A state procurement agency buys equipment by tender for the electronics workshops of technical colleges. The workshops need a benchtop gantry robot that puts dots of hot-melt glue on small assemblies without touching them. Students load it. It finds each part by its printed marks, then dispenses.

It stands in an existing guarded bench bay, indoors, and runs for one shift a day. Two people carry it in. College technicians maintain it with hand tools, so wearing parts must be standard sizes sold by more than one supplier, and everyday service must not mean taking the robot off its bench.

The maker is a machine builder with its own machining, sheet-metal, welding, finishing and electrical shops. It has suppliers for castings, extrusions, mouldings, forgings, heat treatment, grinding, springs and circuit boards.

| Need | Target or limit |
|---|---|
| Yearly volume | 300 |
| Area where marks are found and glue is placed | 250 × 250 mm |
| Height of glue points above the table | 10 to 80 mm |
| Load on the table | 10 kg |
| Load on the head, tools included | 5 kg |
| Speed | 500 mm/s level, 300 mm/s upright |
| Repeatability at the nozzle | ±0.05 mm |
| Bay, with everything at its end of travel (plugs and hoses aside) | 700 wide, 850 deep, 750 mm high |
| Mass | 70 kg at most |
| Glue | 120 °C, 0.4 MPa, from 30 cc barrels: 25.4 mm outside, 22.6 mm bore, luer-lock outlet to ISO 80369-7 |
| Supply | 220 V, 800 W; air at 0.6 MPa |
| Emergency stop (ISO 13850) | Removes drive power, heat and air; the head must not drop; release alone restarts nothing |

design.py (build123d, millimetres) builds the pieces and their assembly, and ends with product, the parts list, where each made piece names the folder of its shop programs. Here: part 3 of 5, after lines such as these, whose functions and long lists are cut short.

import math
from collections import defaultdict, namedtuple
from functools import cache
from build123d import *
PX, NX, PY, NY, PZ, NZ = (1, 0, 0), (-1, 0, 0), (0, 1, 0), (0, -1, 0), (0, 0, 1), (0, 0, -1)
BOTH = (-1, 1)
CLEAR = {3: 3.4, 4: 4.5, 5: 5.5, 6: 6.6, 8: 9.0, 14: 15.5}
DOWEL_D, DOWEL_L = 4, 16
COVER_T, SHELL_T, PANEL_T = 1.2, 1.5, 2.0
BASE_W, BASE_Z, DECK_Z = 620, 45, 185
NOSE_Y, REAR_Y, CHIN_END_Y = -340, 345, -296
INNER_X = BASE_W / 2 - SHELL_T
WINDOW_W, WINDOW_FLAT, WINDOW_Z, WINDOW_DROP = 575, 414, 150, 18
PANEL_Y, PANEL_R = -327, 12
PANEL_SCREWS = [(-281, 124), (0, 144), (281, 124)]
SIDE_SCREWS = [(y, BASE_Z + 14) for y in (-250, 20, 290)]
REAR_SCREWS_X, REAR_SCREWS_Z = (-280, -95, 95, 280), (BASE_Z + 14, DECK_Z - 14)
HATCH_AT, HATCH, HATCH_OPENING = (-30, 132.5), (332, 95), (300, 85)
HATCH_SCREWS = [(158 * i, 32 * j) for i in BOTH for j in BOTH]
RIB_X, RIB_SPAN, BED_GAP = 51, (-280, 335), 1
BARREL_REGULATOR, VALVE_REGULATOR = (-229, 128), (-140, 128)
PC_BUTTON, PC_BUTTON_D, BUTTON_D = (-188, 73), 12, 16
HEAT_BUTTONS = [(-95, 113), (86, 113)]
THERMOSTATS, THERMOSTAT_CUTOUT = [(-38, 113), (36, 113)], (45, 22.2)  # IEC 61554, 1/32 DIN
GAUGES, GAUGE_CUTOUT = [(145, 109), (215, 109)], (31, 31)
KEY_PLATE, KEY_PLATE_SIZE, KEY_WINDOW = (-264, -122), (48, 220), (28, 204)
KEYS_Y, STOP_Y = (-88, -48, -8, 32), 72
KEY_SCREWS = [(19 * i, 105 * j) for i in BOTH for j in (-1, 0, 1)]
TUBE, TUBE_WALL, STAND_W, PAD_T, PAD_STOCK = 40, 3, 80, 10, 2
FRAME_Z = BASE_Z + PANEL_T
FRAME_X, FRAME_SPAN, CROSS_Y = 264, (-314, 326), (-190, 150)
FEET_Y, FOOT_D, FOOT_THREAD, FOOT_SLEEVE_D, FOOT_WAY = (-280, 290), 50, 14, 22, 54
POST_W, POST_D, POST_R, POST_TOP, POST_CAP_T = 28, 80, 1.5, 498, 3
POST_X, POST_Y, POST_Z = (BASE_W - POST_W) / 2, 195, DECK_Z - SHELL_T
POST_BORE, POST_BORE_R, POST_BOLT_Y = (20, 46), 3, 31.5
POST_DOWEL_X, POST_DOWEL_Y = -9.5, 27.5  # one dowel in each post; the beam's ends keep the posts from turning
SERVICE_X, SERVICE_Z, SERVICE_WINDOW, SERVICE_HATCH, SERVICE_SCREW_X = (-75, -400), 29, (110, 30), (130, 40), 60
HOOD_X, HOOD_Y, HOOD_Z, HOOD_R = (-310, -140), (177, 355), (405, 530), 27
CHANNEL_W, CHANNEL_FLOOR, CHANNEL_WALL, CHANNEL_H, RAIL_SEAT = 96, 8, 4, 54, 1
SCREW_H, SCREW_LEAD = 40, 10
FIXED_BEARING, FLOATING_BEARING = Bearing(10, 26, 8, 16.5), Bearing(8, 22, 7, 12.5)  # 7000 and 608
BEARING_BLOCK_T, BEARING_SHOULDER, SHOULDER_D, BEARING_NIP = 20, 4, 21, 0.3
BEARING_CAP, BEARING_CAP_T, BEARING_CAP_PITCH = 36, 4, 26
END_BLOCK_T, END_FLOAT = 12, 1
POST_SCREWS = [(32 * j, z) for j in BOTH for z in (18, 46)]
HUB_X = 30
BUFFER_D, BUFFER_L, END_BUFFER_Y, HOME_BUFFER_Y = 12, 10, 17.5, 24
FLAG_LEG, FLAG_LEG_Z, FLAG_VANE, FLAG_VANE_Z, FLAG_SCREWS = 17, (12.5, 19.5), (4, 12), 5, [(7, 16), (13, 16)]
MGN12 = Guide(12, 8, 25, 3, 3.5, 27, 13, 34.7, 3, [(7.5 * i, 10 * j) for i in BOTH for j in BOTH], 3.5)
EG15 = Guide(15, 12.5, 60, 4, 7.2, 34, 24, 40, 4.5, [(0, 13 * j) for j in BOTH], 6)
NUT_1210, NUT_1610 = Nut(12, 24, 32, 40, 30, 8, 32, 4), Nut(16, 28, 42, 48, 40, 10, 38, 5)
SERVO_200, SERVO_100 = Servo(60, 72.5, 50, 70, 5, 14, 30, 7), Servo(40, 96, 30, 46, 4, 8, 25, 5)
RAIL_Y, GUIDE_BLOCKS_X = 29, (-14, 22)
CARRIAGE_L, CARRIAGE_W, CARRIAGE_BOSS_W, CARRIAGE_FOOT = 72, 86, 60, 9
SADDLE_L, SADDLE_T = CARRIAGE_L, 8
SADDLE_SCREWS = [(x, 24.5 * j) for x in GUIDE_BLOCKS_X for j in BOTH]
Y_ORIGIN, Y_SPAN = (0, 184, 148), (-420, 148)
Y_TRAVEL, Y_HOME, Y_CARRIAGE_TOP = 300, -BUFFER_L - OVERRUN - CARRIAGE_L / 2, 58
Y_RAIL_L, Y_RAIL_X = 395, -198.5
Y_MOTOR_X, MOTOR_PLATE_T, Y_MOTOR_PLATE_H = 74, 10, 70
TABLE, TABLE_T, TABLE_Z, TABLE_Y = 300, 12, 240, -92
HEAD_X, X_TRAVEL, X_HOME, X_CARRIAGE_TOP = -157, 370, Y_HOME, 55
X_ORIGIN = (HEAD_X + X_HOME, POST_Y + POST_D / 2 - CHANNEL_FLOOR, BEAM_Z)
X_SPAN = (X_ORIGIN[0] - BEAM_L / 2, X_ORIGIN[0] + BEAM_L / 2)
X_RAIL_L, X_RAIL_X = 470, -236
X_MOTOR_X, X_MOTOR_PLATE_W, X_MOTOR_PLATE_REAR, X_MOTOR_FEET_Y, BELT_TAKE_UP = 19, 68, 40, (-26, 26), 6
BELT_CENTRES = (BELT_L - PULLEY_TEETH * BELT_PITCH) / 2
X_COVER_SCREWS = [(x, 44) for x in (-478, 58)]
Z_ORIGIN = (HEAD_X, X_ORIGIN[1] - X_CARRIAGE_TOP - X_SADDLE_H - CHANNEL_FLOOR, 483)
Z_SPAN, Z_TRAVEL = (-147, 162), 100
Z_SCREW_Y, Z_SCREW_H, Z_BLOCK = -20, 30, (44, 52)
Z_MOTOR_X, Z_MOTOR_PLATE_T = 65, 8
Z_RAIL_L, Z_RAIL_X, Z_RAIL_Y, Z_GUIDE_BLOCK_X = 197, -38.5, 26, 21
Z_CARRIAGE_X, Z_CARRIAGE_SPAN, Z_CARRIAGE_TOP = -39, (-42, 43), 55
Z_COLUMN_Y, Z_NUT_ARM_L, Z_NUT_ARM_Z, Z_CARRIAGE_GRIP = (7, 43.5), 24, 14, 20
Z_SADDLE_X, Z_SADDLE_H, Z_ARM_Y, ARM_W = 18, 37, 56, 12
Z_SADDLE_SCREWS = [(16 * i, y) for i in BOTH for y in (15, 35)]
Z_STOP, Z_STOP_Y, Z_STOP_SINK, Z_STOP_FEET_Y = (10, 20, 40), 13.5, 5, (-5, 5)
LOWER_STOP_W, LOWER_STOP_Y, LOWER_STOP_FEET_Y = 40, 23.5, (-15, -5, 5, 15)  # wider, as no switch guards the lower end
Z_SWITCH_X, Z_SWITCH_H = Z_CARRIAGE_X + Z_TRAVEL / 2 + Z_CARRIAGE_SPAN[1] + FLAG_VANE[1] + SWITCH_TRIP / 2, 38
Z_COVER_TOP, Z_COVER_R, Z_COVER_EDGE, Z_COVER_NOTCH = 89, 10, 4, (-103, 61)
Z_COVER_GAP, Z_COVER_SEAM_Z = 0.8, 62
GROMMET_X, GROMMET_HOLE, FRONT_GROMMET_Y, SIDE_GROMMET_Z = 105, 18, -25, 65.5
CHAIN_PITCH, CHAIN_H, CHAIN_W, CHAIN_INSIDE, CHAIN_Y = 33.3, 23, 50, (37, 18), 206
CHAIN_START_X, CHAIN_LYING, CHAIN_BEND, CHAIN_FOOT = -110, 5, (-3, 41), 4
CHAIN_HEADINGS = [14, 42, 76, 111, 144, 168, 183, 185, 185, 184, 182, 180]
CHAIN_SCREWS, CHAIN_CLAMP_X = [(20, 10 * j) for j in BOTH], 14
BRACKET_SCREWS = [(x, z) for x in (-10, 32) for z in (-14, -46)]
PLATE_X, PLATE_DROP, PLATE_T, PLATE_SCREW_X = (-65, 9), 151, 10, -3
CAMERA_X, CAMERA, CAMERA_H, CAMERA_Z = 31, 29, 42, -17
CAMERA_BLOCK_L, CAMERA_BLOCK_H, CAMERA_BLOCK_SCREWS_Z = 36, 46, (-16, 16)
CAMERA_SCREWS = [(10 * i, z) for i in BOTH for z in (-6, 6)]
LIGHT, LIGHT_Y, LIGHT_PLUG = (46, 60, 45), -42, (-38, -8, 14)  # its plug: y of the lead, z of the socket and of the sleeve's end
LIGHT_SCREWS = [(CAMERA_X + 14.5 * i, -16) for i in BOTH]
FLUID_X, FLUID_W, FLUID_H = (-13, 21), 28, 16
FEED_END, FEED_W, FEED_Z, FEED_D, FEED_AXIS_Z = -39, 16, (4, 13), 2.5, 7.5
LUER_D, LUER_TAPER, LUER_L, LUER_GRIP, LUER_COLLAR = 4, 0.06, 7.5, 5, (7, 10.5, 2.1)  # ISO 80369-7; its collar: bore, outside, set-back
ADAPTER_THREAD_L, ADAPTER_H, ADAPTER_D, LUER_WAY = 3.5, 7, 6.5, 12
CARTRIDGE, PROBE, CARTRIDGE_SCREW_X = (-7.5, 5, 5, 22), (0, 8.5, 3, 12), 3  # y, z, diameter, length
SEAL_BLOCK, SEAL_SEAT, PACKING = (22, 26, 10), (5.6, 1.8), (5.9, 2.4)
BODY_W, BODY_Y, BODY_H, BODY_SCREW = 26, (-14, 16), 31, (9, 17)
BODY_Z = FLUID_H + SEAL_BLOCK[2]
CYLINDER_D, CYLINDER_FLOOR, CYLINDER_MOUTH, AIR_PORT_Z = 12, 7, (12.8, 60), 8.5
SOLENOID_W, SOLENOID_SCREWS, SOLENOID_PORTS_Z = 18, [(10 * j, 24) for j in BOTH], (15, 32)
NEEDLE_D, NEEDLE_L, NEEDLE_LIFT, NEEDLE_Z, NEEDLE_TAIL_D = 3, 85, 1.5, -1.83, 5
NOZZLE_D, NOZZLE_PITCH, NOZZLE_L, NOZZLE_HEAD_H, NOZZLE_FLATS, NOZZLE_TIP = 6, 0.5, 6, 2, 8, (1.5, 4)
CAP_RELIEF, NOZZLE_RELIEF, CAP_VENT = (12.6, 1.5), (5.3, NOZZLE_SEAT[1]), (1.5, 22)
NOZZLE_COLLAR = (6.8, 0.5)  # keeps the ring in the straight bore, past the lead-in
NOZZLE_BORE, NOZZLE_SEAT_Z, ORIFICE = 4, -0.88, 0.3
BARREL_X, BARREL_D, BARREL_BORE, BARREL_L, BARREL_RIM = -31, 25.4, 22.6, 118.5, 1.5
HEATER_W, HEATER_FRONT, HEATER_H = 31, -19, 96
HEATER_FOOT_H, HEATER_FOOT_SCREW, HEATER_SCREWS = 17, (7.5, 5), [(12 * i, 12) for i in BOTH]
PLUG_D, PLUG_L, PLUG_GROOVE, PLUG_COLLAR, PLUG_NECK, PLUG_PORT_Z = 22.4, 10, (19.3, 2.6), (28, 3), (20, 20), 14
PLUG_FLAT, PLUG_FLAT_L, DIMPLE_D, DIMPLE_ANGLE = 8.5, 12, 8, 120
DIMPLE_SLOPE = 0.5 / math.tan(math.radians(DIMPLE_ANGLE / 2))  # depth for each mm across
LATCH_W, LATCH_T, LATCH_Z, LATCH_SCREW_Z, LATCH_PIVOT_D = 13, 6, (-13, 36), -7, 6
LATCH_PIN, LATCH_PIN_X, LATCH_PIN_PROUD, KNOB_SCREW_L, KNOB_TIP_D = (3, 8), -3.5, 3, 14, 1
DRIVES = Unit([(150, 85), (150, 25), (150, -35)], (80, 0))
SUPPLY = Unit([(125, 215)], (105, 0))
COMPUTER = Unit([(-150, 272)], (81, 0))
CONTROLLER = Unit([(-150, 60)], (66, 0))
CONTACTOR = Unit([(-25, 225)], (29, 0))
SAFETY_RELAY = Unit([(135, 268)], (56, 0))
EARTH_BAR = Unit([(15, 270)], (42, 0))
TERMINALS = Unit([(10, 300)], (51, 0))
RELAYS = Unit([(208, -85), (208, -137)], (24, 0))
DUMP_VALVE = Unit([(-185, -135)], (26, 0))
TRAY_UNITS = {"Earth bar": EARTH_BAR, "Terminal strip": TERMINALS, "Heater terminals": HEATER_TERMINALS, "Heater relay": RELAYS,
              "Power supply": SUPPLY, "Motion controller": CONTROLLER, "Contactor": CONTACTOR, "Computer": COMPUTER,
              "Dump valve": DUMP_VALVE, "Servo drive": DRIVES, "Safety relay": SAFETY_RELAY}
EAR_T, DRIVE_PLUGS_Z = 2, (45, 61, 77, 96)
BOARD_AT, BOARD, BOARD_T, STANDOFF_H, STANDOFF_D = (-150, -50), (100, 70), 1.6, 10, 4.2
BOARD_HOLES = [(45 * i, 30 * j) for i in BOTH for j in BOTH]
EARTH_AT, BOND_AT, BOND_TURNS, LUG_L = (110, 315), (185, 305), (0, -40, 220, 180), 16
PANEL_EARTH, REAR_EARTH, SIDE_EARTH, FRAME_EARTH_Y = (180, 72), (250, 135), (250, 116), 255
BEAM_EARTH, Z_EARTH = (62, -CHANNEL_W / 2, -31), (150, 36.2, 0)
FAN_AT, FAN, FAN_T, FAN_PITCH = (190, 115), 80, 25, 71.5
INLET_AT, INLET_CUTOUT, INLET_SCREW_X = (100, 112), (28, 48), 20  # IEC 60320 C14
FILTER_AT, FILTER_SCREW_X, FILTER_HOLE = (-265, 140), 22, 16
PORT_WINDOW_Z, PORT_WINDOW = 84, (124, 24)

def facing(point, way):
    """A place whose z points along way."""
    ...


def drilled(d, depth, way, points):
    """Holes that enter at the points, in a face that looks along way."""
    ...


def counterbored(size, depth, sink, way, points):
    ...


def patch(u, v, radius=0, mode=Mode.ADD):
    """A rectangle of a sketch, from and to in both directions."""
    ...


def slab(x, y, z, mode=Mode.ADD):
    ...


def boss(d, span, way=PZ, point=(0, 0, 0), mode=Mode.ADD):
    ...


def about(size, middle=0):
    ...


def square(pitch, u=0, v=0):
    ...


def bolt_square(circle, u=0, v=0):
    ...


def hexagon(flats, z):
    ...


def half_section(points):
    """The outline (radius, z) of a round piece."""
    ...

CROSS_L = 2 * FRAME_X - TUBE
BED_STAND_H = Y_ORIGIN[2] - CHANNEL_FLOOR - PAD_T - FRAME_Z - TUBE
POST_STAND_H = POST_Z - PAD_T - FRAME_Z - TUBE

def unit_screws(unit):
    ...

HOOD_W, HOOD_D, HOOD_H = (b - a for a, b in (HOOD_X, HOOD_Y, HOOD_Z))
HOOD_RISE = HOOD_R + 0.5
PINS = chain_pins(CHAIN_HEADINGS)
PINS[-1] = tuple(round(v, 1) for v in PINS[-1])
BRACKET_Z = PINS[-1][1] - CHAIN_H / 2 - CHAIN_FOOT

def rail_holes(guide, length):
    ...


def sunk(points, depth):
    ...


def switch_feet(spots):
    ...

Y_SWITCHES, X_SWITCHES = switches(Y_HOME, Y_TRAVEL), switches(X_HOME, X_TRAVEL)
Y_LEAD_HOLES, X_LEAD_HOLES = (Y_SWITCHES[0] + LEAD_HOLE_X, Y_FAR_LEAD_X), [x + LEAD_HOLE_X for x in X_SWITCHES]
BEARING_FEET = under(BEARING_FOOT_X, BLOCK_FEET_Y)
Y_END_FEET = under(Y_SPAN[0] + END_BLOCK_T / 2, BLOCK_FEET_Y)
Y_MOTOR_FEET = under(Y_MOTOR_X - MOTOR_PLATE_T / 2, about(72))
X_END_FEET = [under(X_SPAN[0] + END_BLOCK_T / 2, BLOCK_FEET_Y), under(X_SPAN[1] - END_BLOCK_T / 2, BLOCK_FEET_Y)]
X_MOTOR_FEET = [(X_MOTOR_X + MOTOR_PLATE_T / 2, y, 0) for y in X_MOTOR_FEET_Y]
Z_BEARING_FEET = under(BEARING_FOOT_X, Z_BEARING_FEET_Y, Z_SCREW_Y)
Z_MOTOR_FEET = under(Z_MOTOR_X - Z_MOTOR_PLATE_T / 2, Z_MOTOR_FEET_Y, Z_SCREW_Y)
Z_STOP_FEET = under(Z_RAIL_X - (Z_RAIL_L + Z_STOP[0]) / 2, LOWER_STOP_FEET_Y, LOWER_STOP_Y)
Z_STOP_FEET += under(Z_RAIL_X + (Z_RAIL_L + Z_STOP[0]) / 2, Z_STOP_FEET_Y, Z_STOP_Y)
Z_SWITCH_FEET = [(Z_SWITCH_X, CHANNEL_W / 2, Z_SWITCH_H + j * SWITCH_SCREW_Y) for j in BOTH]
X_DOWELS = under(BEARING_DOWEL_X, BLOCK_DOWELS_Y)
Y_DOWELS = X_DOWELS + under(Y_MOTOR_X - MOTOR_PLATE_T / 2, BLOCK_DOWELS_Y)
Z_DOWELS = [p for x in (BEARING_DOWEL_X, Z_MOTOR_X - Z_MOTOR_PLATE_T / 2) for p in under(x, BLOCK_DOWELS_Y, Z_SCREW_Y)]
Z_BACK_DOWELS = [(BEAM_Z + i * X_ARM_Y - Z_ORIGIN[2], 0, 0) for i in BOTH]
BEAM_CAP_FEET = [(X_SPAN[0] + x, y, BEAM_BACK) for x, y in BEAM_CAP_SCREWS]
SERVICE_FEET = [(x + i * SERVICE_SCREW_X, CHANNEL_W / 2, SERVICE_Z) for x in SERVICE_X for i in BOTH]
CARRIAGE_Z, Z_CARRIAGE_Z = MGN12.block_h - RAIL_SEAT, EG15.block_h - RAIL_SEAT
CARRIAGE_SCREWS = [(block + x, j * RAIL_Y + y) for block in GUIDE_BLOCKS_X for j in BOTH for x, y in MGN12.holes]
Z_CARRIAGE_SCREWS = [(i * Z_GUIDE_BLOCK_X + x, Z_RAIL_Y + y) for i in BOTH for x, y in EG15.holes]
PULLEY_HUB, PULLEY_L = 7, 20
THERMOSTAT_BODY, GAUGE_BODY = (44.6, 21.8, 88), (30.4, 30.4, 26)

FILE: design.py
def make_thermostat():
    with BuildPart() as case:
        with BuildSketch():
            RectangleRounded(48, 24, 1.5)
        extrude(amount=3)
        slab(about(THERMOSTAT_BODY[0]), about(THERMOSTAT_BODY[1]), (-THERMOSTAT_BODY[2], 0))
        slab(about(32), (-2, 8.5), (2.5, 3), Mode.SUBTRACT)  # display
        with BuildSketch(Plane.XY.offset(3)), Locations((0, -7)), GridLocations(9, 0, 4, 1):
            RectangleRounded(6.5, 4, 1)
        extrude(amount=0.5)
        with BuildSketch(Plane.XY.offset(3)), Locations((0, 2)), GridLocations(38, 4, 2, 2):
            Rectangle(2.5, 2)  # lamps
        extrude(amount=-0.5, mode=Mode.SUBTRACT)
    return case.part


def make_gauge():
    with BuildPart() as case:
        with BuildSketch():
            RectangleRounded(35, 35, 3)
        extrude(amount=8)
        fillet(case.edges().group_by(Axis.Z)[-1], 1)
        slab(about(41), about(9), (0, 4))  # ears of the panel adapter
        slab(about(GAUGE_BODY[0]), about(GAUGE_BODY[1]), (-GAUGE_BODY[2], 0))
        boss(9, (0, 10), NZ, (0, 0, -GAUGE_BODY[2]))
        slab(about(24), (-7, 12), (7, 8), Mode.SUBTRACT)
        for j in BOTH:
            slab(about(7), about(2.4, 17.5 * j), (3, 8), Mode.SUBTRACT)  # for the catches of a front cover
        with BuildSketch(Plane.XY.offset(8)), Locations((0, -11.5)), GridLocations(9, 0, 3, 1):
            RectangleRounded(6.5, 3.5, 1)
        extrude(amount=0.8)
    return case.part


def make_gauge_display():
    with BuildPart() as glass:
        slab(about(24), (-7, 12), (7, 7.8))
    return glass.part


def make_panel_clip(body):
    with BuildPart() as clip:
        with BuildSketch():
            RectangleRounded(body[0] + 6, body[1] + 6, 2)
            Rectangle(*body[:2], mode=Mode.SUBTRACT)
        extrude(amount=-10)
    return clip.part


# ---------------------------------------------------------------- bought: electrics and air in the base

def cased_unit(unit, size, ear_w):
    """A case on a foot plate with two ears."""
    x, y = unit.screw
    with BuildPart() as case:
        slab(about(size[0]), about(size[1]), (0, size[2]))
        slab(about(2 * x + 10 if x else ear_w), about(2 * y + 10 if y else ear_w), (0, EAR_T))
        drilled(CLEAR[4], EAR_T, NZ, [(i * x, i * y, 0) for i in BOTH])
    return case.part


def make_servo_drive():
    """Its plugs face the right hatch; the inner ear is slotted, so that it slides out when the outer screw is off."""
    with BuildPart() as drive:
        add(cased_unit(DRIVES, (150, 42, 110), 42))
        slab((-DRIVES.screw[0] - 5, -DRIVES.screw[0]), about(CLEAR[4]), (0, EAR_T), Mode.SUBTRACT)
        with BuildSketch(Plane.YZ), Locations((18, 57)), GridLocations(0, 10, 1, 10):
            Rectangle(6, 6)
        extrude(amount=75, both=True, mode=Mode.SUBTRACT)  # fins
        for z in DRIVE_PLUGS_Z:
            slab((75, 83), (-16, -6), about(14, z))  # plugs for mains, motor, encoder and control
    return drive.part


def make_power_supply():
    with BuildPart() as supply:
        add(cased_unit(SUPPLY, (198, 62, 31), 20))
        slab((-99, -85), about(56), (16, 31), Mode.SUBTRACT)  # terminals
        with BuildSketch(Plane.XY.offset(31)), GridLocations(10, 0, 15, 1):
            Rectangle(4, 44)
        extrude(amount=-1, mode=Mode.SUBTRACT)
    return supply.part


def make_safety_relay():
    with BuildPart() as relay:
        add(cased_unit(SAFETY_RELAY, (100, 22.5, 90), 20))
        slab(about(60), about(22.5), (90, 115))
    return relay.part


def make_earth_bar():
    with BuildPart() as bar:
        add(cased_unit(EARTH_BAR, (72, 10, 10), 10))
        with Locations((0, 0, 10)), GridLocations(8, 0, 8, 1):
            Hole(2, 2)
    return bar.part


def make_computer():
    with BuildPart() as computer:
        add(cased_unit(COMPUTER, (150, 130, 56), 100))
        with BuildSketch(Plane.XY.offset(56)), GridLocations(10, 0, 14, 1):
            Rectangle(6, 130)
        extrude(amount=-6, mode=Mode.SUBTRACT)  # fins
        with BuildSketch(Plane.XZ.offset(-65)), Locations((0, PORT_WINDOW_Z - FRAME_Z)), GridLocations(22, 0, 5, 1):
            Rectangle(14, 7)
        extrude(amount=8, mode=Mode.SUBTRACT)  # monitor, network and USB
    return computer.part


def make_motion_controller():
    with BuildPart() as controller:
        add(cased_unit(CONTROLLER, (120, 90, 24), 60))
        for j in BOTH:
            slab(about(110), about(10, 38 * j), (24, 32))
    return controller.part


def make_contactor():
    with BuildPart() as contactor:
        add(cased_unit(CONTACTOR, (45, 58, 40), 20))
        slab(about(45), about(26), (40, 57))
    return contactor.part


def make_terminal_strip():
    with BuildPart() as strip:
        add(cased_unit(TERMINALS, (90, 30, 20), 20))
        with BuildSketch(Plane.XY.offset(20)), GridLocations(11, 0, 9, 1):
            Rectangle(1.5, 30)
        extrude(amount=5)
    return strip.part


def make_heater_relay():
    with BuildPart() as relay:
        slab(about(58), about(45), (0, 23))
        for i in BOTH:
            slab((18.5 * i, 29 * i), about(11), (EAR_T, 23), Mode.SUBTRACT)
        drilled(CLEAR[4], EAR_T, NZ, [(i * RELAYS.screw[0], 0, 0) for i in BOTH])
    return relay.part


def make_dump_valve():
    with BuildPart() as valve:
        add(cased_unit(DUMP_VALVE, (40, 24, 80), 24))
        slab(about(22), about(22), (80, 104))  # coil
        boss(14, (12, 22), PY, (0, 0, 68))
        for i in BOTH:
            boss(11, (12, 22), NY, (10 * i, 0, 68))
    return valve.part


def make_fan():
    with BuildPart() as fan:
        with BuildSketch():
            RectangleRounded(FAN, FAN, 4)
            Circle(FAN / 2 - 2, mode=Mode.SUBTRACT)
            Circle(16)
        extrude(amount=FAN_T)
        with BuildSketch(), PolarLocations(27, 4, 45):
            Rectangle(26, 3)
        extrude(amount=3)
        with PolarLocations(25, 7), Locations(Location((0, 0, 14), (35, 0, 0))):
            Box(22, 18, 1.2)
        drilled(CLEAR[4], FAN_T, NZ, [(x, y, 0) for x, y in square(FAN_PITCH)])
    return fan.part


def make_mains_inlet():
    with BuildPart() as inlet:
        with BuildSketch():
            RectangleRounded(2 * INLET_SCREW_X + 9, INLET_CUTOUT[1] + 8, 4)
        extrude(amount=3)
        slab(about(INLET_CUTOUT[0] - 1), about(INLET_CUTOUT[1] - 1), (-36, 0))
        slab(about(24), (-21, -5), (-13, 3), Mode.SUBTRACT)
        for x, y in ((-7, -15), (0, -11), (7, -15)):
            slab(about(2, x), about(4, y), (-13, 0))
        slab(about(20), (-2, 5), (3, 4))  # fuse drawer
        slab(about(19), (9, 21), (3, 7))  # rocker
        drilled(CLEAR[3], 3, NZ, [(i * INLET_SCREW_X, 0, 0) for i in BOTH])
    return inlet.part


def make_air_filter():
    with BuildPart() as unit:
        slab(about(2 * FILTER_SCREW_X + 10), about(24), (0, 3))
        slab(about(32), about(30), (3, 38))
        boss(28, (15, 70), PY, (0, 0, 21))  # bowl
        boss(14, (-12, 48))  # push-in outlet and inlet for 8 mm tube
        drilled(8, 10, PZ, [(0, 0, 48)])
        drilled(CLEAR[3], 3, NZ, [(i * FILTER_SCREW_X, 0, 0) for i in BOTH])
    return unit.part


def make_earth_stud():
    with BuildPart() as stud:
        boss(9, (0, 1))
        boss(4, (1, 9))
    return stud.part


def make_earth_lug():
    with BuildPart() as lug:
        boss(9, (0, 1))
        slab((3, 8), about(5), (0, 1))
        slab((8, LUG_L), about(5), (0, 5))
        drilled(4.3, 1, NZ, [(0, 0, 0)])
    return lug.part


# ---------------------------------------------------------------- bought: on the head

SHOULDER_L = LATCH_T + 0.2


def make_shoulder_screw():
    with BuildPart() as screw:
        boss(10, (0, 2.5))
        fillet(screw.edges().sort_by(Axis.Z)[-1], 1.5)
        boss(LATCH_PIVOT_D, (-SHOULDER_L, 0))
        boss(4, (-SHOULDER_L - 6, 0))
        extrude(hexagon(3, 2.5), -2, mode=Mode.SUBTRACT)
    return screw.part


def make_nozzle():
    """A stainless holder round a carbide insert, whose seat is lapped to the needle's ball."""
    (tip_d, tip_h), (relief_d, relief_l), r = NOZZLE_TIP, NOZZLE_RELIEF, NOZZLE_D / 2
    (collar_d, collar_h), cone = NOZZLE_COLLAR, (NOZZLE_BORE - ORIFICE) / 2 / math.tan(math.radians(59))
    with BuildPart() as nozzle:
        extrude(hexagon(NOZZLE_FLATS, 0), -NOZZLE_HEAD_H)
        boss(collar_d, (0, collar_h))
        revolve(half_section([(0, -tip_h), (tip_d / 2, -tip_h), (tip_d / 2 + tip_h - NOZZLE_HEAD_H, -NOZZLE_HEAD_H), (relief_d / 2, 0),
                              (relief_d / 2, relief_l), (r, relief_l), (r, NOZZLE_L - 0.4), (r - 0.4, NOZZLE_L), (0, NOZZLE_L)]), Axis.Z)
        revolve(half_section([(0, -tip_h), (ORIFICE / 2, -tip_h), (ORIFICE / 2, NOZZLE_SEAT_Z - cone), (NOZZLE_BORE / 2, NOZZLE_SEAT_Z),
                              (NOZZLE_BORE / 2, NOZZLE_L), (0, NOZZLE_L)]), Axis.Z, mode=Mode.SUBTRACT)
    return nozzle.part


def make_packing():
    """A PTFE cup whose spring presses its lips on stem and gland; it opens toward the glue. The lips are drawn free."""
    inner, outer, height, heel, lip, wall = NEEDLE_D / 2, PACKING[0] / 2, PACKING[1] - 0.3, 0.05, 0.15, 0.4
    with BuildPart() as cup:
        revolve(half_section([(inner + heel, 0), (inner + heel, -height / 2), (inner - lip, -height), (inner - lip + wall, -height),
                              (inner + heel + wall, -2 * wall), (outer - heel - wall, -2 * wall), (outer + lip - wall, -height),
                              (outer + lip, -height), (outer - heel, -height / 2), (outer - heel, 0)]), Axis.Z)
    return cup.part


def luer_r(length):
    """The luer cone's radius, so far from the barrel's tip."""
    return (LUER_D + LUER_TAPER * length) / 2


def make_luer_adapter():
    """A female luer without lugs: a lock collar passes over it, and the clamp knob holds the cones together."""
    floor = ADAPTER_H - LUER_L
    with BuildPart() as adapter:
        boss(5, (-ADAPTER_THREAD_L, 0))
        extrude(hexagon(8, 0), ADAPTER_H / 2)
        boss(ADAPTER_D, (0, ADAPTER_H))
        revolve(half_section([(0, floor), (luer_r(LUER_GRIP - LUER_L), floor), (luer_r(LUER_GRIP), ADAPTER_H), (0, ADAPTER_H)]), Axis.Z, mode=Mode.SUBTRACT)
        drilled(FEED_D, ADAPTER_THREAD_L, NZ, [(0, 0, -ADAPTER_THREAD_L)])
    return adapter.part


SOLENOID_H = 69
SOLENOID_SOCKET = (13, 9.5, SOLENOID_H - 6)


def make_solenoid():
    with BuildPart() as valve:
        with BuildSketch(Plane.XY.offset(3)):
            patch((0, SOLENOID_W), about(FLUID_W), 1.5)
        extrude(amount=SOLENOID_H - 3)
        slab(about(7, SOLENOID_SOCKET[0]), about(5, SOLENOID_SOCKET[1]), (SOLENOID_SOCKET[2], SOLENOID_H), Mode.SUBTRACT)  # for its plug
        counterbored(3, SOLENOID_W, 3, PX, [(SOLENOID_W, y, z) for y, z in SOLENOID_SCREWS])
        drilled(5, 5, NY, [(SOLENOID_W / 2 + 1, -FLUID_W / 2, z) for z in SOLENOID_PORTS_Z])
        drilled(6.2, 1.2, NX, [(0, 0, AIR_PORT_Z)])
        drilled(FEED_D, 8, NX, [(0, 0, AIR_PORT_Z)])
    return valve.part


def make_fitting():
    with BuildPart() as fitting:
        boss(5, (-4, 0))
        extrude(hexagon(9, 0), 4)
        boss(9, (4, 11))
        boss(10.5, (11, 13))
        drilled(6, 8, PZ, [(0, 0, 13)])
        drilled(FEED_D, 10, NZ, [(0, 0, -4)])
    return fitting.part


def make_elbow():
    with BuildPart() as elbow:
        boss(5, (-4, 0))
        extrude(hexagon(8, 0), 5)
        boss(9, (5, 18))
        boss(11, (-6, 13), NY, (0, 0, 18))
        drilled(4, 8, NY, [(0, -13, 18)])
    return elbow.part


UNION_L = 34


def make_union():
    half = [(3, 17), (6.5, 17), (6.5, 15.5), (4.5, 15.5), (4.5, 14), (7, 14), (7, 5), (5.5, 3)]
    with BuildPart() as union:
        revolve(half_section([(r, -z) for r, z in half] + half[::-1]), Axis.Z)
    return union.part


def make_barrel():
    r, bore, rim, root = BARREL_D / 2, BARREL_BORE / 2, BARREL_L - BARREL_RIM, LUER_L + 1.5
    inner, outer, back = LUER_COLLAR[0] / 2, LUER_COLLAR[1] / 2, LUER_COLLAR[2]
    with BuildPart() as barrel:
        revolve(half_section([(1.1, 0), (luer_r(0), 0), (luer_r(root), root), (inner, root), (inner, back), (outer, back), (outer, 13.5),
                              (r, 20), (r, rim), (15, rim), (15, BARREL_L), (bore, BARREL_L), (bore, 21), (1.1, 14.5)]), Axis.Z)
    return barrel.part

def make_barrel_heater():
    with BuildPart() as sleeve:
        with BuildSketch():
            patch(about(HEATER_W), (HEATER_FRONT, BODY_Y[1] - 1), 1)
            Circle(BARREL_D / 2 + 0.1, mode=Mode.SUBTRACT)
        extrude(amount=HEATER_H)
        with BuildSketch(Plane.XY.offset(HEATER_H - 4)):  # seam of its top plate
            patch(about(HEATER_W + 2), (HEATER_FRONT - 1, BODY_Y[1]))
            patch(about(HEATER_W - 1), (HEATER_FRONT + 0.5, BODY_Y[1] - 1.5), 0.5, Mode.SUBTRACT)
        extrude(amount=0.5, mode=Mode.SUBTRACT)
        drilled(3, 10, NZ, [(x, y, 0) for x, y in HEATER_SCREWS])
        drilled(4, 7, NY, [(0, HEATER_FRONT, HEATER_H + LATCH_SCREW_Z)])
    return sleeve.part


BARREL_SOCKET, VALVE_SOCKET = (9, HEATER_FRONT - 8, 33), (35, -26, 31)


def make_barrel_heater_box():
    x, y, z = BARREL_SOCKET
    with BuildPart() as box:
        with BuildSketch(Plane.XY.offset(2)):
            patch(about(16, x), about(16, y), 1)
        extrude(amount=z - 2)
        drilled(9, 6, PZ, [BARREL_SOCKET])
    return box.part


def make_valve_heater():
    """Its box stands before the light and its arm is lower than the light, so that it draws out to the right."""
    x, y, z = VALVE_SOCKET
    with BuildPart() as box:
        with BuildSketch(Plane.XY.offset(2)):
            patch(about(17, x), about(17, y), 1)
        extrude(amount=z - 2)
        slab((FLUID_X[1], x), (y + 4, -FLUID_W / 2), (2, FLUID_H + 2))
        slab((FLUID_X[1], x - 4), (-FLUID_W / 2, 4), (2, PROBE[1] + 3))
        for pin_y, pin_z, d, length in (CARTRIDGE, PROBE):
            boss(d, (0, length), NX, (FLUID_X[1], pin_y, pin_z))
        drilled(9, 6, PZ, [VALVE_SOCKET])
    return box.part


PLUG_H = 30


def make_round_plug():
    with BuildPart() as plug:
        revolve(half_section([(0, -5), (4.5, -5), (4.5, 0), (6, 0), (6, 6), (4.5, 6), (4.5, 20), (3.5, 24), (3.5, PLUG_H), (0, PLUG_H)]), Axis.Z)
        slab(about(11), about(5), (PLUG_H - 5, PLUG_H - 1))  # cable clamp
    return plug.part


def make_clamp_knob():
    with BuildPart() as knob:
        boss(20, (0, 11))
        fillet(knob.edges().sort_by(Axis.Z)[-1], 2)
        with BuildSketch(), PolarLocations(10.5, 16):
            Circle(1.2)
        extrude(amount=8.5, mode=Mode.SUBTRACT)
        point = (5 - KNOB_TIP_D) * DIMPLE_SLOPE
        revolve(half_section([(0, -KNOB_SCREW_L), (KNOB_TIP_D / 2, -KNOB_SCREW_L), (2.5, point - KNOB_SCREW_L), (2.5, 0), (0, 0)]), Axis.Z)
    return knob.part


def make_camera():
    with BuildPart() as camera:
        with BuildSketch():
            RectangleRounded(CAMERA, CAMERA, 2)
        extrude(amount=CAMERA_H)
        boss(28, (-8, 0))
        drilled(25.4, 6, NZ, [(0, 0, -8)])  # C mount, 1-32 UN
        drilled(3, 5, PY, [(x, CAMERA / 2, z - CAMERA_Z) for x, z in CAMERA_SCREWS])
        slab((-12, 0), about(9), (CAMERA_H, CAMERA_H + 22))  # latched RJ45 plug, which passes the grommet
        boss(8, (22, 36), PZ, (-6, 0, CAMERA_H))
        boss(6, (0, 20), PZ, (9, 0, CAMERA_H))  # trigger socket
    return camera.part


def make_lens():
    rings = [(15, -35), (15, -27), (14, -27), (14, -25), (15, -25), (15, -15), (14, -15), (14, -13), (15, -13), (15, -4), (14, -4), (14, 0)]
    with BuildPart() as lens:
        revolve(half_section([(0, -32), (12, -32), (12, -35), *rings, (12.7, 0), (12.7, 4), (0, 4)]), Axis.Z)
        for z in (-20, -8):
            boss(3.5, (14, 19), NY, (0, 0, z))  # lock screws of focus and iris
    return lens.part


LIGHT_TAPS = [(x - CAMERA_X, y - PLATE_T - LIGHT_Y, 0) for x, y in LIGHT_SCREWS]


def make_light():
    (width, depth, height), (lead_y, socket_z, sleeve_z) = LIGHT, LIGHT_PLUG
    with BuildPart() as light:
        with BuildSketch():
            RectangleRounded(width, depth, 1.5)
            with Locations((0, -CAMERA_BLOCK_L - CAMERA / 2 - LIGHT_Y)):
                RectangleRounded(32, 32, 2, mode=Mode.SUBTRACT)
        extrude(amount=-height)
        boss(9, (depth / 2, 4.5 - lead_y), NY, (0, 0, socket_z))  # angled plug
        boss(7.5, (socket_z, sleeve_z), PZ, (0, lead_y, 0))  # and its sleeve
        drilled(3, 7, PZ, LIGHT_TAPS)
        drilled(3, 4, NY, [(x, -depth / 2, z) for x, z in square(20, 0, -26)])
        drilled(4, 8, NY, [(-14, -depth / 2, -10)])
    return light.part


# ---------------------------------------------------------------- putting it together

places, bodies, joins = defaultdict(list), defaultdict(list), []


class Bench:
    """One group of the order of assembly. Places and ways are given in the group's own frame."""

    def __init__(self, name, frame=Location(), body="frame"):
        self.name, self.frame, self.body, self.steps = name, frame, body, []

    def point(self, point):
        return [round(v, 3) for v in (self.frame * Pos(*point)).position]

    def way(self, way):
        return [round(a - b, 3) for a, b in zip(self.point(way), self.point((0, 0, 0)))]

    def copy(self, piece, at, body=None):
        places[piece].append(self.frame * (at if isinstance(at, Location) else Pos(*at)))
        name = f"{piece}-{len(places[piece])}"
        bodies[body or self.body].append(name)
        return name

    def step(self, names, way=None, travel=60):
        self.steps.append({"put": names, **({"from": self.way(way), "travel": travel} if way else {})})
        return names

    def put(self, piece, at=(0, 0, 0), way=None, travel=60, body=None):
        return self.step([self.copy(piece, at, body)], way, travel)[0]

    def unit(self, pieces, at, way, travel=60):
        """The parts of one bought unit, as {piece: body}."""
        return self.step([self.copy(piece, at, body) for piece, body in pieces.items()], way, travel)

    def screws(self, piece, way, points, body=None, travel=45):
        return self.step([self.copy(piece, facing(p, way), body) for p in points], way, travel)

    def clinch(self, size, sheet, way, points):
        for nut in self.screws(f"Clinch nut M{size}", way, points, travel=10):
            join(nut, sheet, "press")

    def dowels(self, host, way, points):
        for pin in self.screws("Dowel", way, points, travel=70):
            join(pin, host, "press")

    def bond(self, at, way, turn):
        """An earth lug on a bare thread in anodised metal."""
        place = facing(at, way) * Rot(0, 0, turn)
        self.put("Earth lug", place, way)
        self.put("Bonding screw M4x8", place * Pos(0, 0, 1), way)

    def earth(self, sheet, at, way, turn=0):
        """A welded stud, masked in coating, with its lug and nut."""
        place = facing(at, way) * Rot(0, 0, turn)
        join(self.put("Earth stud", place, way, 20), sheet, "weld")
        self.put("Earth lug", place * Pos(0, 0, 1), way, 20)
        self.put("Insert nut M4", place * Pos(0, 0, 2), way, 20)

    def take(self, group, way=None, travel=150):
        self.steps.append({"group": group.name, "steps": group.steps})
        self.step(["@" + group.name], way, travel)


def join(first, second, how):
    joins.append([first, second, how])


Y_AXIS = Plane(origin=Y_ORIGIN, x_dir=PY, z_dir=PZ).location
X_AXIS = Plane(origin=X_ORIGIN, x_dir=NX, z_dir=NY).location
Z_AXIS = Plane(origin=Z_ORIGIN, x_dir=PZ, z_dir=NY).location
Y_CARRIAGE_X = TABLE_Y - Y_ORIGIN[1]


def build_frame():
    """MIG welded in a jig; then the pads are faced, drilled and reamed in one set-up. Pads and the posts' feet are masked in coating."""
    b, top = Bench("frame weldment"), FRAME_Z + TUBE
    crosses = b.step([b.copy("Cross tube", facing((-CROSS_L / 2, y, top - TUBE / 2), PX)) for y in CROSS_Y])
    pads = []
    for i in BOTH:
        rail = b.put("Frame rail", (i * FRAME_X, 0, top - TUBE / 2), (i, 0, 0))
        for cross in crosses:
            join(cross, rail, "weld")
        for nut in b.screws("Foot sleeve", PZ, [(i * FRAME_X, y, FRAME_Z) for y in FEET_Y]):
            join(nut, rail, "weld")
        stand = b.put("Post stand", Location((i * FRAME_X, POST_Y, top), (0, 0, 90 * i)), PZ)
        pads.append(b.put("Post pad", Location((i * POST_X, POST_Y, top + POST_STAND_H), (0, 0, 90 - 90 * i)), PZ))
        join(stand, rail, "weld")
        join(pads[-1], stand, "weld")
    for y, cross in zip(CROSS_Y, crosses):
        stand = b.put("Bed stand", (0, y, top), PZ)
        join(stand, cross, "weld")
        join(b.put("Bed pad", (0, y, top + BED_STAND_H), PZ), stand, "weld")
    for i, pad in zip(BOTH, pads):
        b.dowels(pad, PZ, [(i * (POST_X + POST_DOWEL_X), POST_Y + i * POST_DOWEL_Y, POST_Z - DOWEL_L / 2)])
    b.earth(rail, (FRAME_X, FRAME_EARTH_Y, top), PZ, 180)
    return b


def build_shell():
    """TIG welded, ground flush and dressed along the corners; the nuts are pressed in first."""
    b, sides = Bench("shell weldment"), []
    shell = b.put("Shell")
    b.clinch(3, shell, NZ, [(KEY_PLATE[0] + x, KEY_PLATE[1] + y, DECK_Z - SHELL_T) for x, y in KEY_SCREWS])
    b.clinch(3, shell, NY, [(x, REAR_Y - SHELL_T, REAR_SCREWS_Z[1]) for x in REAR_SCREWS_X])
    for i, name in zip(BOTH, ("left side", "right side")):
        join(b.put("Reveal", (i * (WINDOW_W + SHELL_T) / 2, PANEL_Y + PANEL_T, WINDOW_Z - WINDOW_DROP), PY), shell, "weld")
        g = Bench(name)
        sides.append(g.put("Shell side", (i * (BASE_W - SHELL_T) / 2, 0, 0)))
        g.clinch(3, sides[-1], (-i, 0, 0), [(i * INNER_X, HATCH_AT[0] + y, HATCH_AT[1] + z) for y, z in HATCH_SCREWS])
        b.take(g, (i, 0, 0), 60)
    g = Bench("panel frame")
    frame = g.put("Panel frame", (0, PANEL_Y + PANEL_T, 0))
    g.clinch(4, frame, PY, [(x, PANEL_Y + 2 * PANEL_T, z) for x, z in PANEL_SCREWS])
    b.take(g)
    b.steps[-1]["path"] = [[0, 60, 0], [0, 0, -160]]
    for i, side in zip(BOTH, sides):
        join(side, shell, "weld")
        join(frame, side, "weld")
        join(b.put("Deck rib", (i * RIB_X, 0, Y_ORIGIN[2] - CHANNEL_FLOOR), NZ), shell, "weld")
    b.earth(sides[1], (INNER_X, *SIDE_EARTH), NX)
    return b


def fit_button(b, piece, nut, at, t):  # buttons and the stop mushroom are drawn without their travel
    b.put(piece, (*at, 0), PZ)
    b.put(nut, facing((*at, -t), NZ), NZ)


def build_front_panel():
    b = Bench("front panel", facing((0, PANEL_Y, 0), NY))
    panel = b.put("Front panel", Rot(-90, 0, 0))
    b.earth(panel, (*PANEL_EARTH, -PANEL_T), NZ)
    for name, at in (("Barrel", BARREL_REGULATOR), ("Valve", VALVE_REGULATOR)):
        regulator = b.put(f"{name} regulator", (*at, 0), NZ)
        b.put(f"{name} regulator nut", (*at, 0), PZ)
        join(b.put(f"{name} regulator knob", (*at, 0), PZ), regulator, "press")  # the knob clips on and turns the spindle
    fit_button(b, "Computer button", "Button nut M12", PC_BUTTON, PANEL_T)
    for at in HEAT_BUTTONS:
        fit_button(b, "Heater button", "Button nut M16", at, PANEL_T)
    for at in THERMOSTATS:
        case = b.put("Temperature controller", (*at, 0), PZ, 110)
        join(b.put("Controller clip", (*at, -PANEL_T), NZ, 110), case, "clamp")
    for at in GAUGES:
        case, display = b.unit({"Pressure gauge": None, "Gauge display": None}, (*at, 0), PZ)
        join(display, case, "glue")  # fixed in the gauge as it is sold
        join(b.put("Gauge clip", (*at, -PANEL_T), NZ), case, "clamp")
    return b


def build_key_plate():
    b = Bench("key plate", Pos(*KEY_PLATE, DECK_Z + SHELL_T))
    b.put("Key plate", (0, 0, -SHELL_T))
    for y in KEYS_Y:
        fit_button(b, "Key", "Button nut M16", (0, y), SHELL_T)
    b.unit({"Stop switch": None, "Stop mushroom": None}, (0, STOP_Y, 0), PZ)
    b.put("Button nut M16", facing((0, STOP_Y, -SHELL_T), NZ), NZ)
    return b


def build_tray():
    b = Bench("tray", Pos(0, 0, FRAME_Z))
    tray = b.put("Tray", (0, 0, -PANEL_T))
    b.clinch(4, tray, NZ, [(*at, -PANEL_T) for unit in TRAY_UNITS.values() for at in unit_screws(unit)])
    b.clinch(3, tray, NY, [(x, REAR_Y - PANEL_T, REAR_SCREWS_Z[0] - FRAME_Z) for x in REAR_SCREWS_X])
    for i in BOTH:
        b.clinch(4, tray, (-i, 0, 0), [(i * (INNER_X - PANEL_T), y, z - FRAME_Z) for y, z in SIDE_SCREWS])
    for stud in b.step([b.copy("Tray earth stud", (*at, -PANEL_T)) for at in (EARTH_AT, BOND_AT)], NZ):
        join(stud, tray, "press")
    posts = [(BOARD_AT[0] + x, BOARD_AT[1] + y) for x, y in BOARD_HOLES]
    for standoff in b.step([b.copy("Standoff", (*at, -PANEL_T)) for at in posts], NZ):
        join(standoff, tray, "press")
    b.put("Interface board", (*BOARD_AT, STANDOFF_H - PANEL_T), PZ)
    b.screws("Button screw M3x6", PZ, [(*at, STANDOFF_H - PANEL_T + BOARD_T) for at in posts])
    for at, turns in ((EARTH_AT, [0]), (BOND_AT, BOND_TURNS)):
        for k, turn in enumerate(turns):
            b.put("Earth lug", Location((*at, k), (0, 0, turn)), PZ)
        b.screws("Insert nut M4", PZ, [(*at, len(turns))])
    for piece, unit in TRAY_UNITS.items():
        b.step([b.copy(piece, (*at, 0)) for at in unit.spots], PZ, 130)
        b.screws("Button screw M4x6", PZ, [(*at, EAR_T) for at in unit_screws(unit)], travel=130)
    return b


def build_rear_panel():
    b, outside = Bench("rear panel", Pos(0, REAR_Y, 0)), SHELL_T
    panel, units = b.put("Rear panel"), (("Mains inlet", INLET_AT, INLET_SCREW_X), ("Air filter", FILTER_AT, FILTER_SCREW_X))
    b.clinch(3, panel, NY, [(x + i * reach, 0, z) for _, (x, z), reach in units for i in BOTH])
    b.earth(panel, (REAR_EARTH[0], 0, REAR_EARTH[1]), NY)
    b.put("Fan", facing((FAN_AT[0], 0, FAN_AT[1]), NY), NY)
    b.screws("Button screw M4x35", PY, [(x, outside, z) for x, z in square(FAN_PITCH, *FAN_AT)])
    b.screws("Insert nut M4", NY, [(x, -FAN_T, z) for x, z in square(FAN_PITCH, *FAN_AT)])
    for piece, (x, z), reach in units:
        b.put(piece, facing((x, outside, z), PY), PY)
        b.screws("Button screw M3x6", PY, [(x + i * reach, outside + 3, z) for i in BOTH])
    return b


def fit_guides(b, rail, block, guide, length, rail_x, rails_y, blocks_x, moving):
    b.step([b.copy(rail, (rail_x, y, -RAIL_SEAT)) for y in rails_y], PZ, 70)
    screw = "Cap screw M3x10" if guide is MGN12 else "Cap screw M4x14"
    b.screws(screw, PZ, [(rail_x + x, y, guide.seat - RAIL_SEAT) for y in rails_y for x in rail_holes(guide, length)], travel=70)
    for x in sorted(blocks_x, reverse=True):
        b.step([b.copy(block, (x, y, -RAIL_SEAT), moving) for y in rails_y], NX, length + 60)


def fit_flag(b, at, way, moving):
    b.put("Flag", at, PZ, 60, moving)
    b.step([b.copy("Button screw M3x6", at * facing((COVER_T, y, z), PX), moving) for y, z in FLAG_SCREWS], way, 30)


def fit_fixed_bearings(b, axis, block, y, height):
    """The angular-contact pair stands back to back; the cap clamps the outer rings."""
    g = Bench(f"{axis} fixed support", b.frame * Pos(0, y, 0), b.body)
    g.put(block)
    for k in range(2):
        at = facing((BEARING_SHOULDER + k * FIXED_BEARING.width, 0, height), PX)
        g.unit({"Thrust bearing outer ring": None, "Thrust bearing inner ring": f"{axis} screw"}, at, PX)
    g.put("Bearing cap", facing((BEARING_BLOCK_T, 0, height), PX), PX)
    g.screws("Cap screw M3x10", PX, [(BEARING_BLOCK_T + BEARING_CAP_T, *p) for p in square(BEARING_CAP_PITCH, 0, height)])
    if axis != "Z":
        g.screws("Buffer", NX, [(0, j * HOME_BUFFER_Y, height) for j in BOTH])
    b.take(g, PZ, 80)


def fit_ball_screw(b, axis, nut, face_x, y, height, moving):
    """The nut's bolts are tightened after the lock nut, with the carriage run up to the fixed bearings."""
    screw = b.copy(f"{axis} ball screw", facing((0, y, height), PX), f"{axis} screw")
    b.step([screw, b.copy(f"{axis} ball nut", facing((face_x, y, height), PX), moving)], NX, 560)
    bolts = [(face_x - nut.flange_t, *p) for p in bolt_square(nut.circle, y, height)]
    b.put("Lock nut", facing((BEARING_BLOCK_T, y, height), PX), PX, 40, f"{axis} screw")
    b.screws({"Y": "Cap screw M5x18", "X": "Cap screw M4x16", "Z": "Button screw M4x16"}[axis], NX, bolts, moving)


def fit_floating_support(b, axis, start, feet):
    """The inner ring is tight on the screw; the outer one slides in its seat as the screw warms."""
    g = Bench(f"{axis} floating support", b.frame * Pos(start, 0, 0))
    g.put("End block")
    at = facing((END_BLOCK_T - FLOATING_BEARING.width - END_FLOAT, 0, SCREW_H), PX)
    _, inner = g.unit({"End bearing outer ring": None, "End bearing inner ring": f"{axis} screw"}, at, PX)
    g.screws("Buffer", PX, [(END_BLOCK_T, j * END_BUFFER_Y, SCREW_H) for j in BOTH])
    b.take(g, NX, 40)
    b.screws("Cap screw M5x20", NZ, feet, travel=70)
    join(inner, f"{axis} ball screw-1", "press")


def fit_direct_drive(b, axis, servo, flange_x, y, height, turn, foot_screw, feet):
    spindle, watts = f"{axis} screw", 200 if servo is SERVO_200 else 100
    coupling = b.put(f"{axis} coupling", facing((HUB_X, y, height), PX), PX, 40, spindle)
    b.put(f"{axis} motor plate", (flange_x, y, 0), PZ, 80)
    b.screws(foot_screw, NZ, feet)
    at = facing((flange_x, y, height), NX) * Rot(0, 0, turn)
    _, rotor = b.unit({f"Servo {watts} W": None, f"Rotor {watts} W": spindle}, at, PX, 140)
    bolts = [(flange_x + servo.flange_t, *p) for p in bolt_square(servo.circle, y, height)]
    b.screws("Cap screw M5x16" if servo is SERVO_200 else "Cap screw M4x12", PX, bolts, travel=120)
    join(coupling, f"{axis} ball screw-1", "clamp")
    join(coupling, rotor, "clamp")


def fit_slide(b, axis, nut, rail_l, rail_x, x, top, span, feet, moving):
    """What X and Y have in common."""
    fit_guides(b, f"{axis} rail", "Guide block 12", MGN12, rail_l, rail_x, about(2 * RAIL_Y), [x + u for u in GUIDE_BLOCKS_X], moving)
    b.put(f"{axis} carriage", (x, 0, 0), PZ, body=moving)
    b.screws("Cap screw M3x12", PZ, [(x + u, v, CARRIAGE_Z + CARRIAGE_FOOT) for u, v in CARRIAGE_SCREWS], moving, 60)
    fit_flag(b, Location((x - CARRIAGE_L / 2, 0, 0), (0, 0, 180)), NX, moving)
    fit_fixed_bearings(b, axis, "Bearing block", 0, SCREW_H)
    b.screws("Cap screw M5x16", NZ, BEARING_FEET, travel=70)
    fit_ball_screw(b, axis, nut, x - CARRIAGE_L / 2, 0, SCREW_H, moving)
    fit_floating_support(b, axis, span[0], feet)
    b.put(f"{axis} saddle", (x, 0, top), PZ, body=moving)
    b.screws("Cap screw M5x20", PZ, [(x + u, v, top + SADDLE_T) for u, v in SADDLE_SCREWS], moving)


def fit_switches(b, host, spots, screw, lead_holes):
    for bush in b.screws("Cable bush", PZ, [(x, 0, -CHANNEL_FLOOR) for x in lead_holes], travel=70):
        join(bush, host, "press")
    for piece, x in zip(("Home switch", "Limit switch"), spots):
        b.put(piece, (x, 0, 0), PZ)
    b.screws(screw, NZ, switch_feet(spots), travel=60)


def screw_cover(b, frame, screws, body):
    local = Bench("", frame, body)
    for j in BOTH:
        local.screws("Bonding screw M3x5", (0, j, 0), [(x, j * (CHANNEL_W / 2 + COVER_T), z) for x, z in screws], travel=20)
    b.steps += local.steps


def build_y_axis():
    b = Bench("Y axis", Y_AXIS)
    bed = b.put("Y bed")
    b.dowels(bed, PZ, Y_DOWELS)
    fit_switches(b, bed, Y_SWITCHES, "Sunk screw M3x12", Y_LEAD_HOLES)
    fit_slide(b, "Y", NUT_1610, Y_RAIL_L, Y_RAIL_X, Y_CARRIAGE_X, Y_CARRIAGE_TOP, Y_SPAN, Y_END_FEET, "table")
    fit_direct_drive(b, "Y", SERVO_200, Y_MOTOR_X, 0, SCREW_H, 180, "Cap screw M5x16", Y_MOTOR_FEET)
    return b


def build_bridge():
    """The posts' M6 screws are tightened when the bridge stands on its dowels and X is square to Y, before the harness is drawn in."""
    b, motor_h = Bench("bridge", X_AXIS), SCREW_H - BELT_CENTRES
    beam = b.put("Beam")
    b.dowels(beam, PZ, X_DOWELS)
    fit_switches(b, beam, X_SWITCHES, "Cap screw M3x12", X_LEAD_HOLES)
    b.put("X motor plate", (X_MOTOR_X, 0, motor_h), NZ)
    b.screws("Sunk screw M5x16", PZ, X_MOTOR_FEET, travel=80)
    fit_slide(b, "X", NUT_1210, X_RAIL_L, X_RAIL_X, X_HOME, X_CARRIAGE_TOP, X_SPAN, X_END_FEET[0], "carriage")
    _, rotor = b.unit({"Servo 200 W": None, "Rotor 200 W": "X rotor"}, facing((X_MOTOR_X, 0, motor_h), PX) * Rot(0, 0, -90), NX)
    bolts = bolt_square(SERVO_200.circle, 0, motor_h)
    b.screws("Cap screw M5x25", NX, [(X_MOTOR_X - SERVO_200.flange_t, *p) for p in bolts], travel=100)
    join(b.put("Screw pulley", facing((HUB_X, 0, SCREW_H), PX), PX, body="X screw"), "X ball screw-1", "clamp")
    b.put("Belt", facing((HUB_X + PULLEY_HUB + 2, 0, SCREW_H - BELT_CENTRES / 2), PX))
    b.steps[-1]["in_place"] = "threaded"  # slack, through the beam's windows; the motor's pulley has no flanges and slides into it
    join(b.put("Motor pulley", facing((HUB_X, 0, motor_h), PX), PX, body="X rotor"), rotor, "clamp")
    b.screws("Washer M5", PX, [(X_MOTOR_X + MOTOR_PLATE_T, *p) for p in bolts])
    b.screws("Insert nut M5", PX, [(X_MOTOR_X + MOTOR_PLATE_T + 1, *p) for p in bolts])
    b.put("End block", Location((X_SPAN[1], 0, 0), (0, 0, 180)), PX)
    b.screws("Cap screw M5x20", NZ, X_END_FEET[1], travel=70)
    wall = (POST_W - POST_BORE[0]) / 2
    for i, piece, end in ((1, "Right post", X_SPAN[0]), (-1, "Left post", X_SPAN[1])):
        b.put(piece, X_AXIS.inverse() * Pos(i * POST_X, POST_Y, POST_Z), (-i, 0, 0))
        b.screws("Cap screw M6x16", (-i, 0, 0), [(end - i * wall, y, z) for y, z in POST_SCREWS])
    b.put("Beam cover", way=PZ)
    screw_cover(b, X_AXIS, X_COVER_SCREWS, "frame")
    b.put("Beam end cap", (X_SPAN[0], 0, 0), NZ)
    b.screws("Bonding screw M3x5", NZ, sunk(BEAM_CAP_FEET, -COVER_T))
    b.screws("Beam hatch", PY, [(x, CHANNEL_W / 2, SERVICE_Z) for x in SERVICE_X])
    b.screws("Bonding screw M3x5", PY, [(x, y + COVER_T, z) for x, y, z in SERVICE_FEET])
    b.bond(BEAM_EARTH, NY, 0)
    return b


def build_z_axis():
    b, x = Bench("Z axis", Z_AXIS, "carriage"), Z_CARRIAGE_X
    wall = CHANNEL_W / 2 - CHANNEL_WALL
    body = b.put("Z body")
    b.dowels(body, PZ, Z_DOWELS)
    b.dowels(body, NZ, Z_BACK_DOWELS)
    b.bond(Z_EARTH, PZ, 180)
    fit_guides(b, "Z rail", "Guide block 15", EG15, Z_RAIL_L, Z_RAIL_X, [Z_RAIL_Y], about(2 * Z_GUIDE_BLOCK_X, x), "head")
    b.put("Z carriage", (x, 0, 0), PZ, body="head")
    b.screws("Cap screw M4x25", PZ, [(x + u, v, Z_CARRIAGE_Z + Z_CARRIAGE_GRIP) for u, v in Z_CARRIAGE_SCREWS], "head")
    fit_flag(b, facing((x + Z_CARRIAGE_SPAN[1], wall, Z_SWITCH_H), NY), PX, "head")
    b.put("Home switch", facing((Z_SWITCH_X, wall, Z_SWITCH_H), NY), PZ)
    b.screws("Sunk screw M3x8", PY, Z_SWITCH_FEET)
    fit_fixed_bearings(b, "Z", "Z bearing block", Z_SCREW_Y, Z_SCREW_H)
    b.screws("Cap screw M5x12", NZ, sunk(Z_BEARING_FEET, 5))
    fit_ball_screw(b, "Z", NUT_1210, x + Z_CARRIAGE_SPAN[0], Z_SCREW_Y, Z_SCREW_H, "head")
    fit_direct_drive(b, "Z", SERVO_100, Z_MOTOR_X, Z_SCREW_Y, Z_SCREW_H, 90, "Cap screw M4x12", sunk(Z_MOTOR_FEET, 4))
    for i, name, piece, y in ((-1, "lower stop", "Lower stop", LOWER_STOP_Y), (1, "upper stop", "Z stop", Z_STOP_Y)):
        g = Bench(name, Z_AXIS * Location((Z_RAIL_X + i * Z_RAIL_L / 2, y, 0), (0, 0, 90 + 90 * i)), "carriage")
        g.put(piece)
        g.screws("Buffer", PX, [(-Z_STOP_SINK, 0, Z_SCREW_H)])
        b.take(g, PZ, 70)
    b.screws("Cap screw M4x12", NZ, sunk(Z_STOP_FEET, 4))
    b.put("Z saddle", (x + Z_SADDLE_X, 0, Z_CARRIAGE_TOP), PZ, body="head")
    b.screws("Cap screw M5x20", PZ, [(x + Z_SADDLE_X + u, v, Z_CARRIAGE_TOP + SADDLE_T) for u, v in Z_SADDLE_SCREWS], "head")
    return b


def build_z_cover():
    """TIG welded and ground flush."""
    b = Bench("Z cover", Z_AXIS, "carriage")
    sheet = b.put("Z cover")
    for i, x in zip(BOTH, Z_SPAN):
        join(b.put("Z cover end", (x + i * (Z_COVER_GAP + COVER_T / 2), 0, 0), (i, 0, 0)), sheet, "weld")
    b.put("Grommet", (GROMMET_X, FRONT_GROMMET_Y, Z_COVER_TOP), PZ)
    b.put("Grommet", facing((GROMMET_X, CHANNEL_W / 2 + COVER_T, SIDE_GROMMET_Z), PY), PY)
    return b


def build_hood():
    """TIG welded and ground flush."""
    b = Bench("hood", Pos(HOOD_X[0], HOOD_Y[0], HOOD_Z[1]))
    hood = b.put("Hood")
    join(b.put("Hood front", way=NY), hood, "weld")
    join(b.put("Hood back", (0, HOOD_D, 0), PY), hood, "weld")
    join(b.put("Edge grommet", (HOOD_W - SHELL_T / 2, CHAIN_Y - HOOD_Y[0], -HOOD_RISE), NZ), hood, "glue")
    return b


# The links that never leave the beam have no hinges and belong to the frame
LINK_BODIES = ["frame"] * CHAIN_LYING + [f"chain link {k + 1}" for k in range(len(CHAIN_HEADINGS))]
LINK_PLACES = [Location((x, CHAIN_Y, z), (0, -heading, 0)) for (x, z), heading in zip(PINS, [0] * CHAIN_LYING + CHAIN_HEADINGS + [180])]


def fit_chain(b):
    links = [b.copy("Chain link", at, body) for at, body in zip(LINK_PLACES, LINK_BODIES)]
    b.put("Chain fixed end", LINK_PLACES[0], PZ)
    b.screws("Button screw M4x6", PZ, [(PINS[0][0] - x, CHAIN_Y + y, PINS[0][1] + 2 - CHAIN_H / 2) for x, y in CHAIN_SCREWS], travel=20)
    back = Z_ORIGIN[1] + CHANNEL_FLOOR
    g = Bench("chain bracket", body="carriage")
    g.clinch(4, g.put("Chain bracket", (HEAD_X, back, BRACKET_Z)), NZ, [(PINS[-1][0] - x, CHAIN_Y + y, BRACKET_Z - PANEL_T) for x, y in CHAIN_SCREWS])
    b.take(g, PY, 60)
    b.screws("Button screw M4x8", PY, [(HEAD_X + x, back + PANEL_T, BRACKET_Z + z) for x, z in BRACKET_SCREWS], "carriage", 110)
    # The chain is laid link by link, each one snapped to the last
    b.steps += [{"put": [name], "in_place": "opened"} for name in (*links, b.copy("Chain moving end", LINK_PLACES[-1], "carriage"))]
    b.screws("Button screw M4x8", PZ, [(PINS[-1][0] - x, CHAIN_Y + y, BRACKET_Z + CHAIN_FOOT) for x, y in CHAIN_SCREWS], "carriage")


HEATER_Z = FEED_Z[1] + HEATER_FOOT_H
BARREL_TOP = FEED_Z[1] + ADAPTER_H - LUER_GRIP + BARREL_L
CAP_Z = BODY_Z + BODY_H
LATCH_PIVOT = (BARREL_X, HEATER_FRONT - SHOULDER_L, HEATER_Z + HEATER_H + LATCH_SCREW_Z)
KNOB_AT = (BARREL_X, 0, BARREL_TOP + PLUG_NECK[1] - (DIMPLE_D - KNOB_TIP_D) * DIMPLE_SLOPE + KNOB_SCREW_L)
FITTINGS = [(BODY_W / 2 + SOLENOID_W / 2 + 1, -FLUID_W / 2, BODY_Z + z) for z in SOLENOID_PORTS_Z]
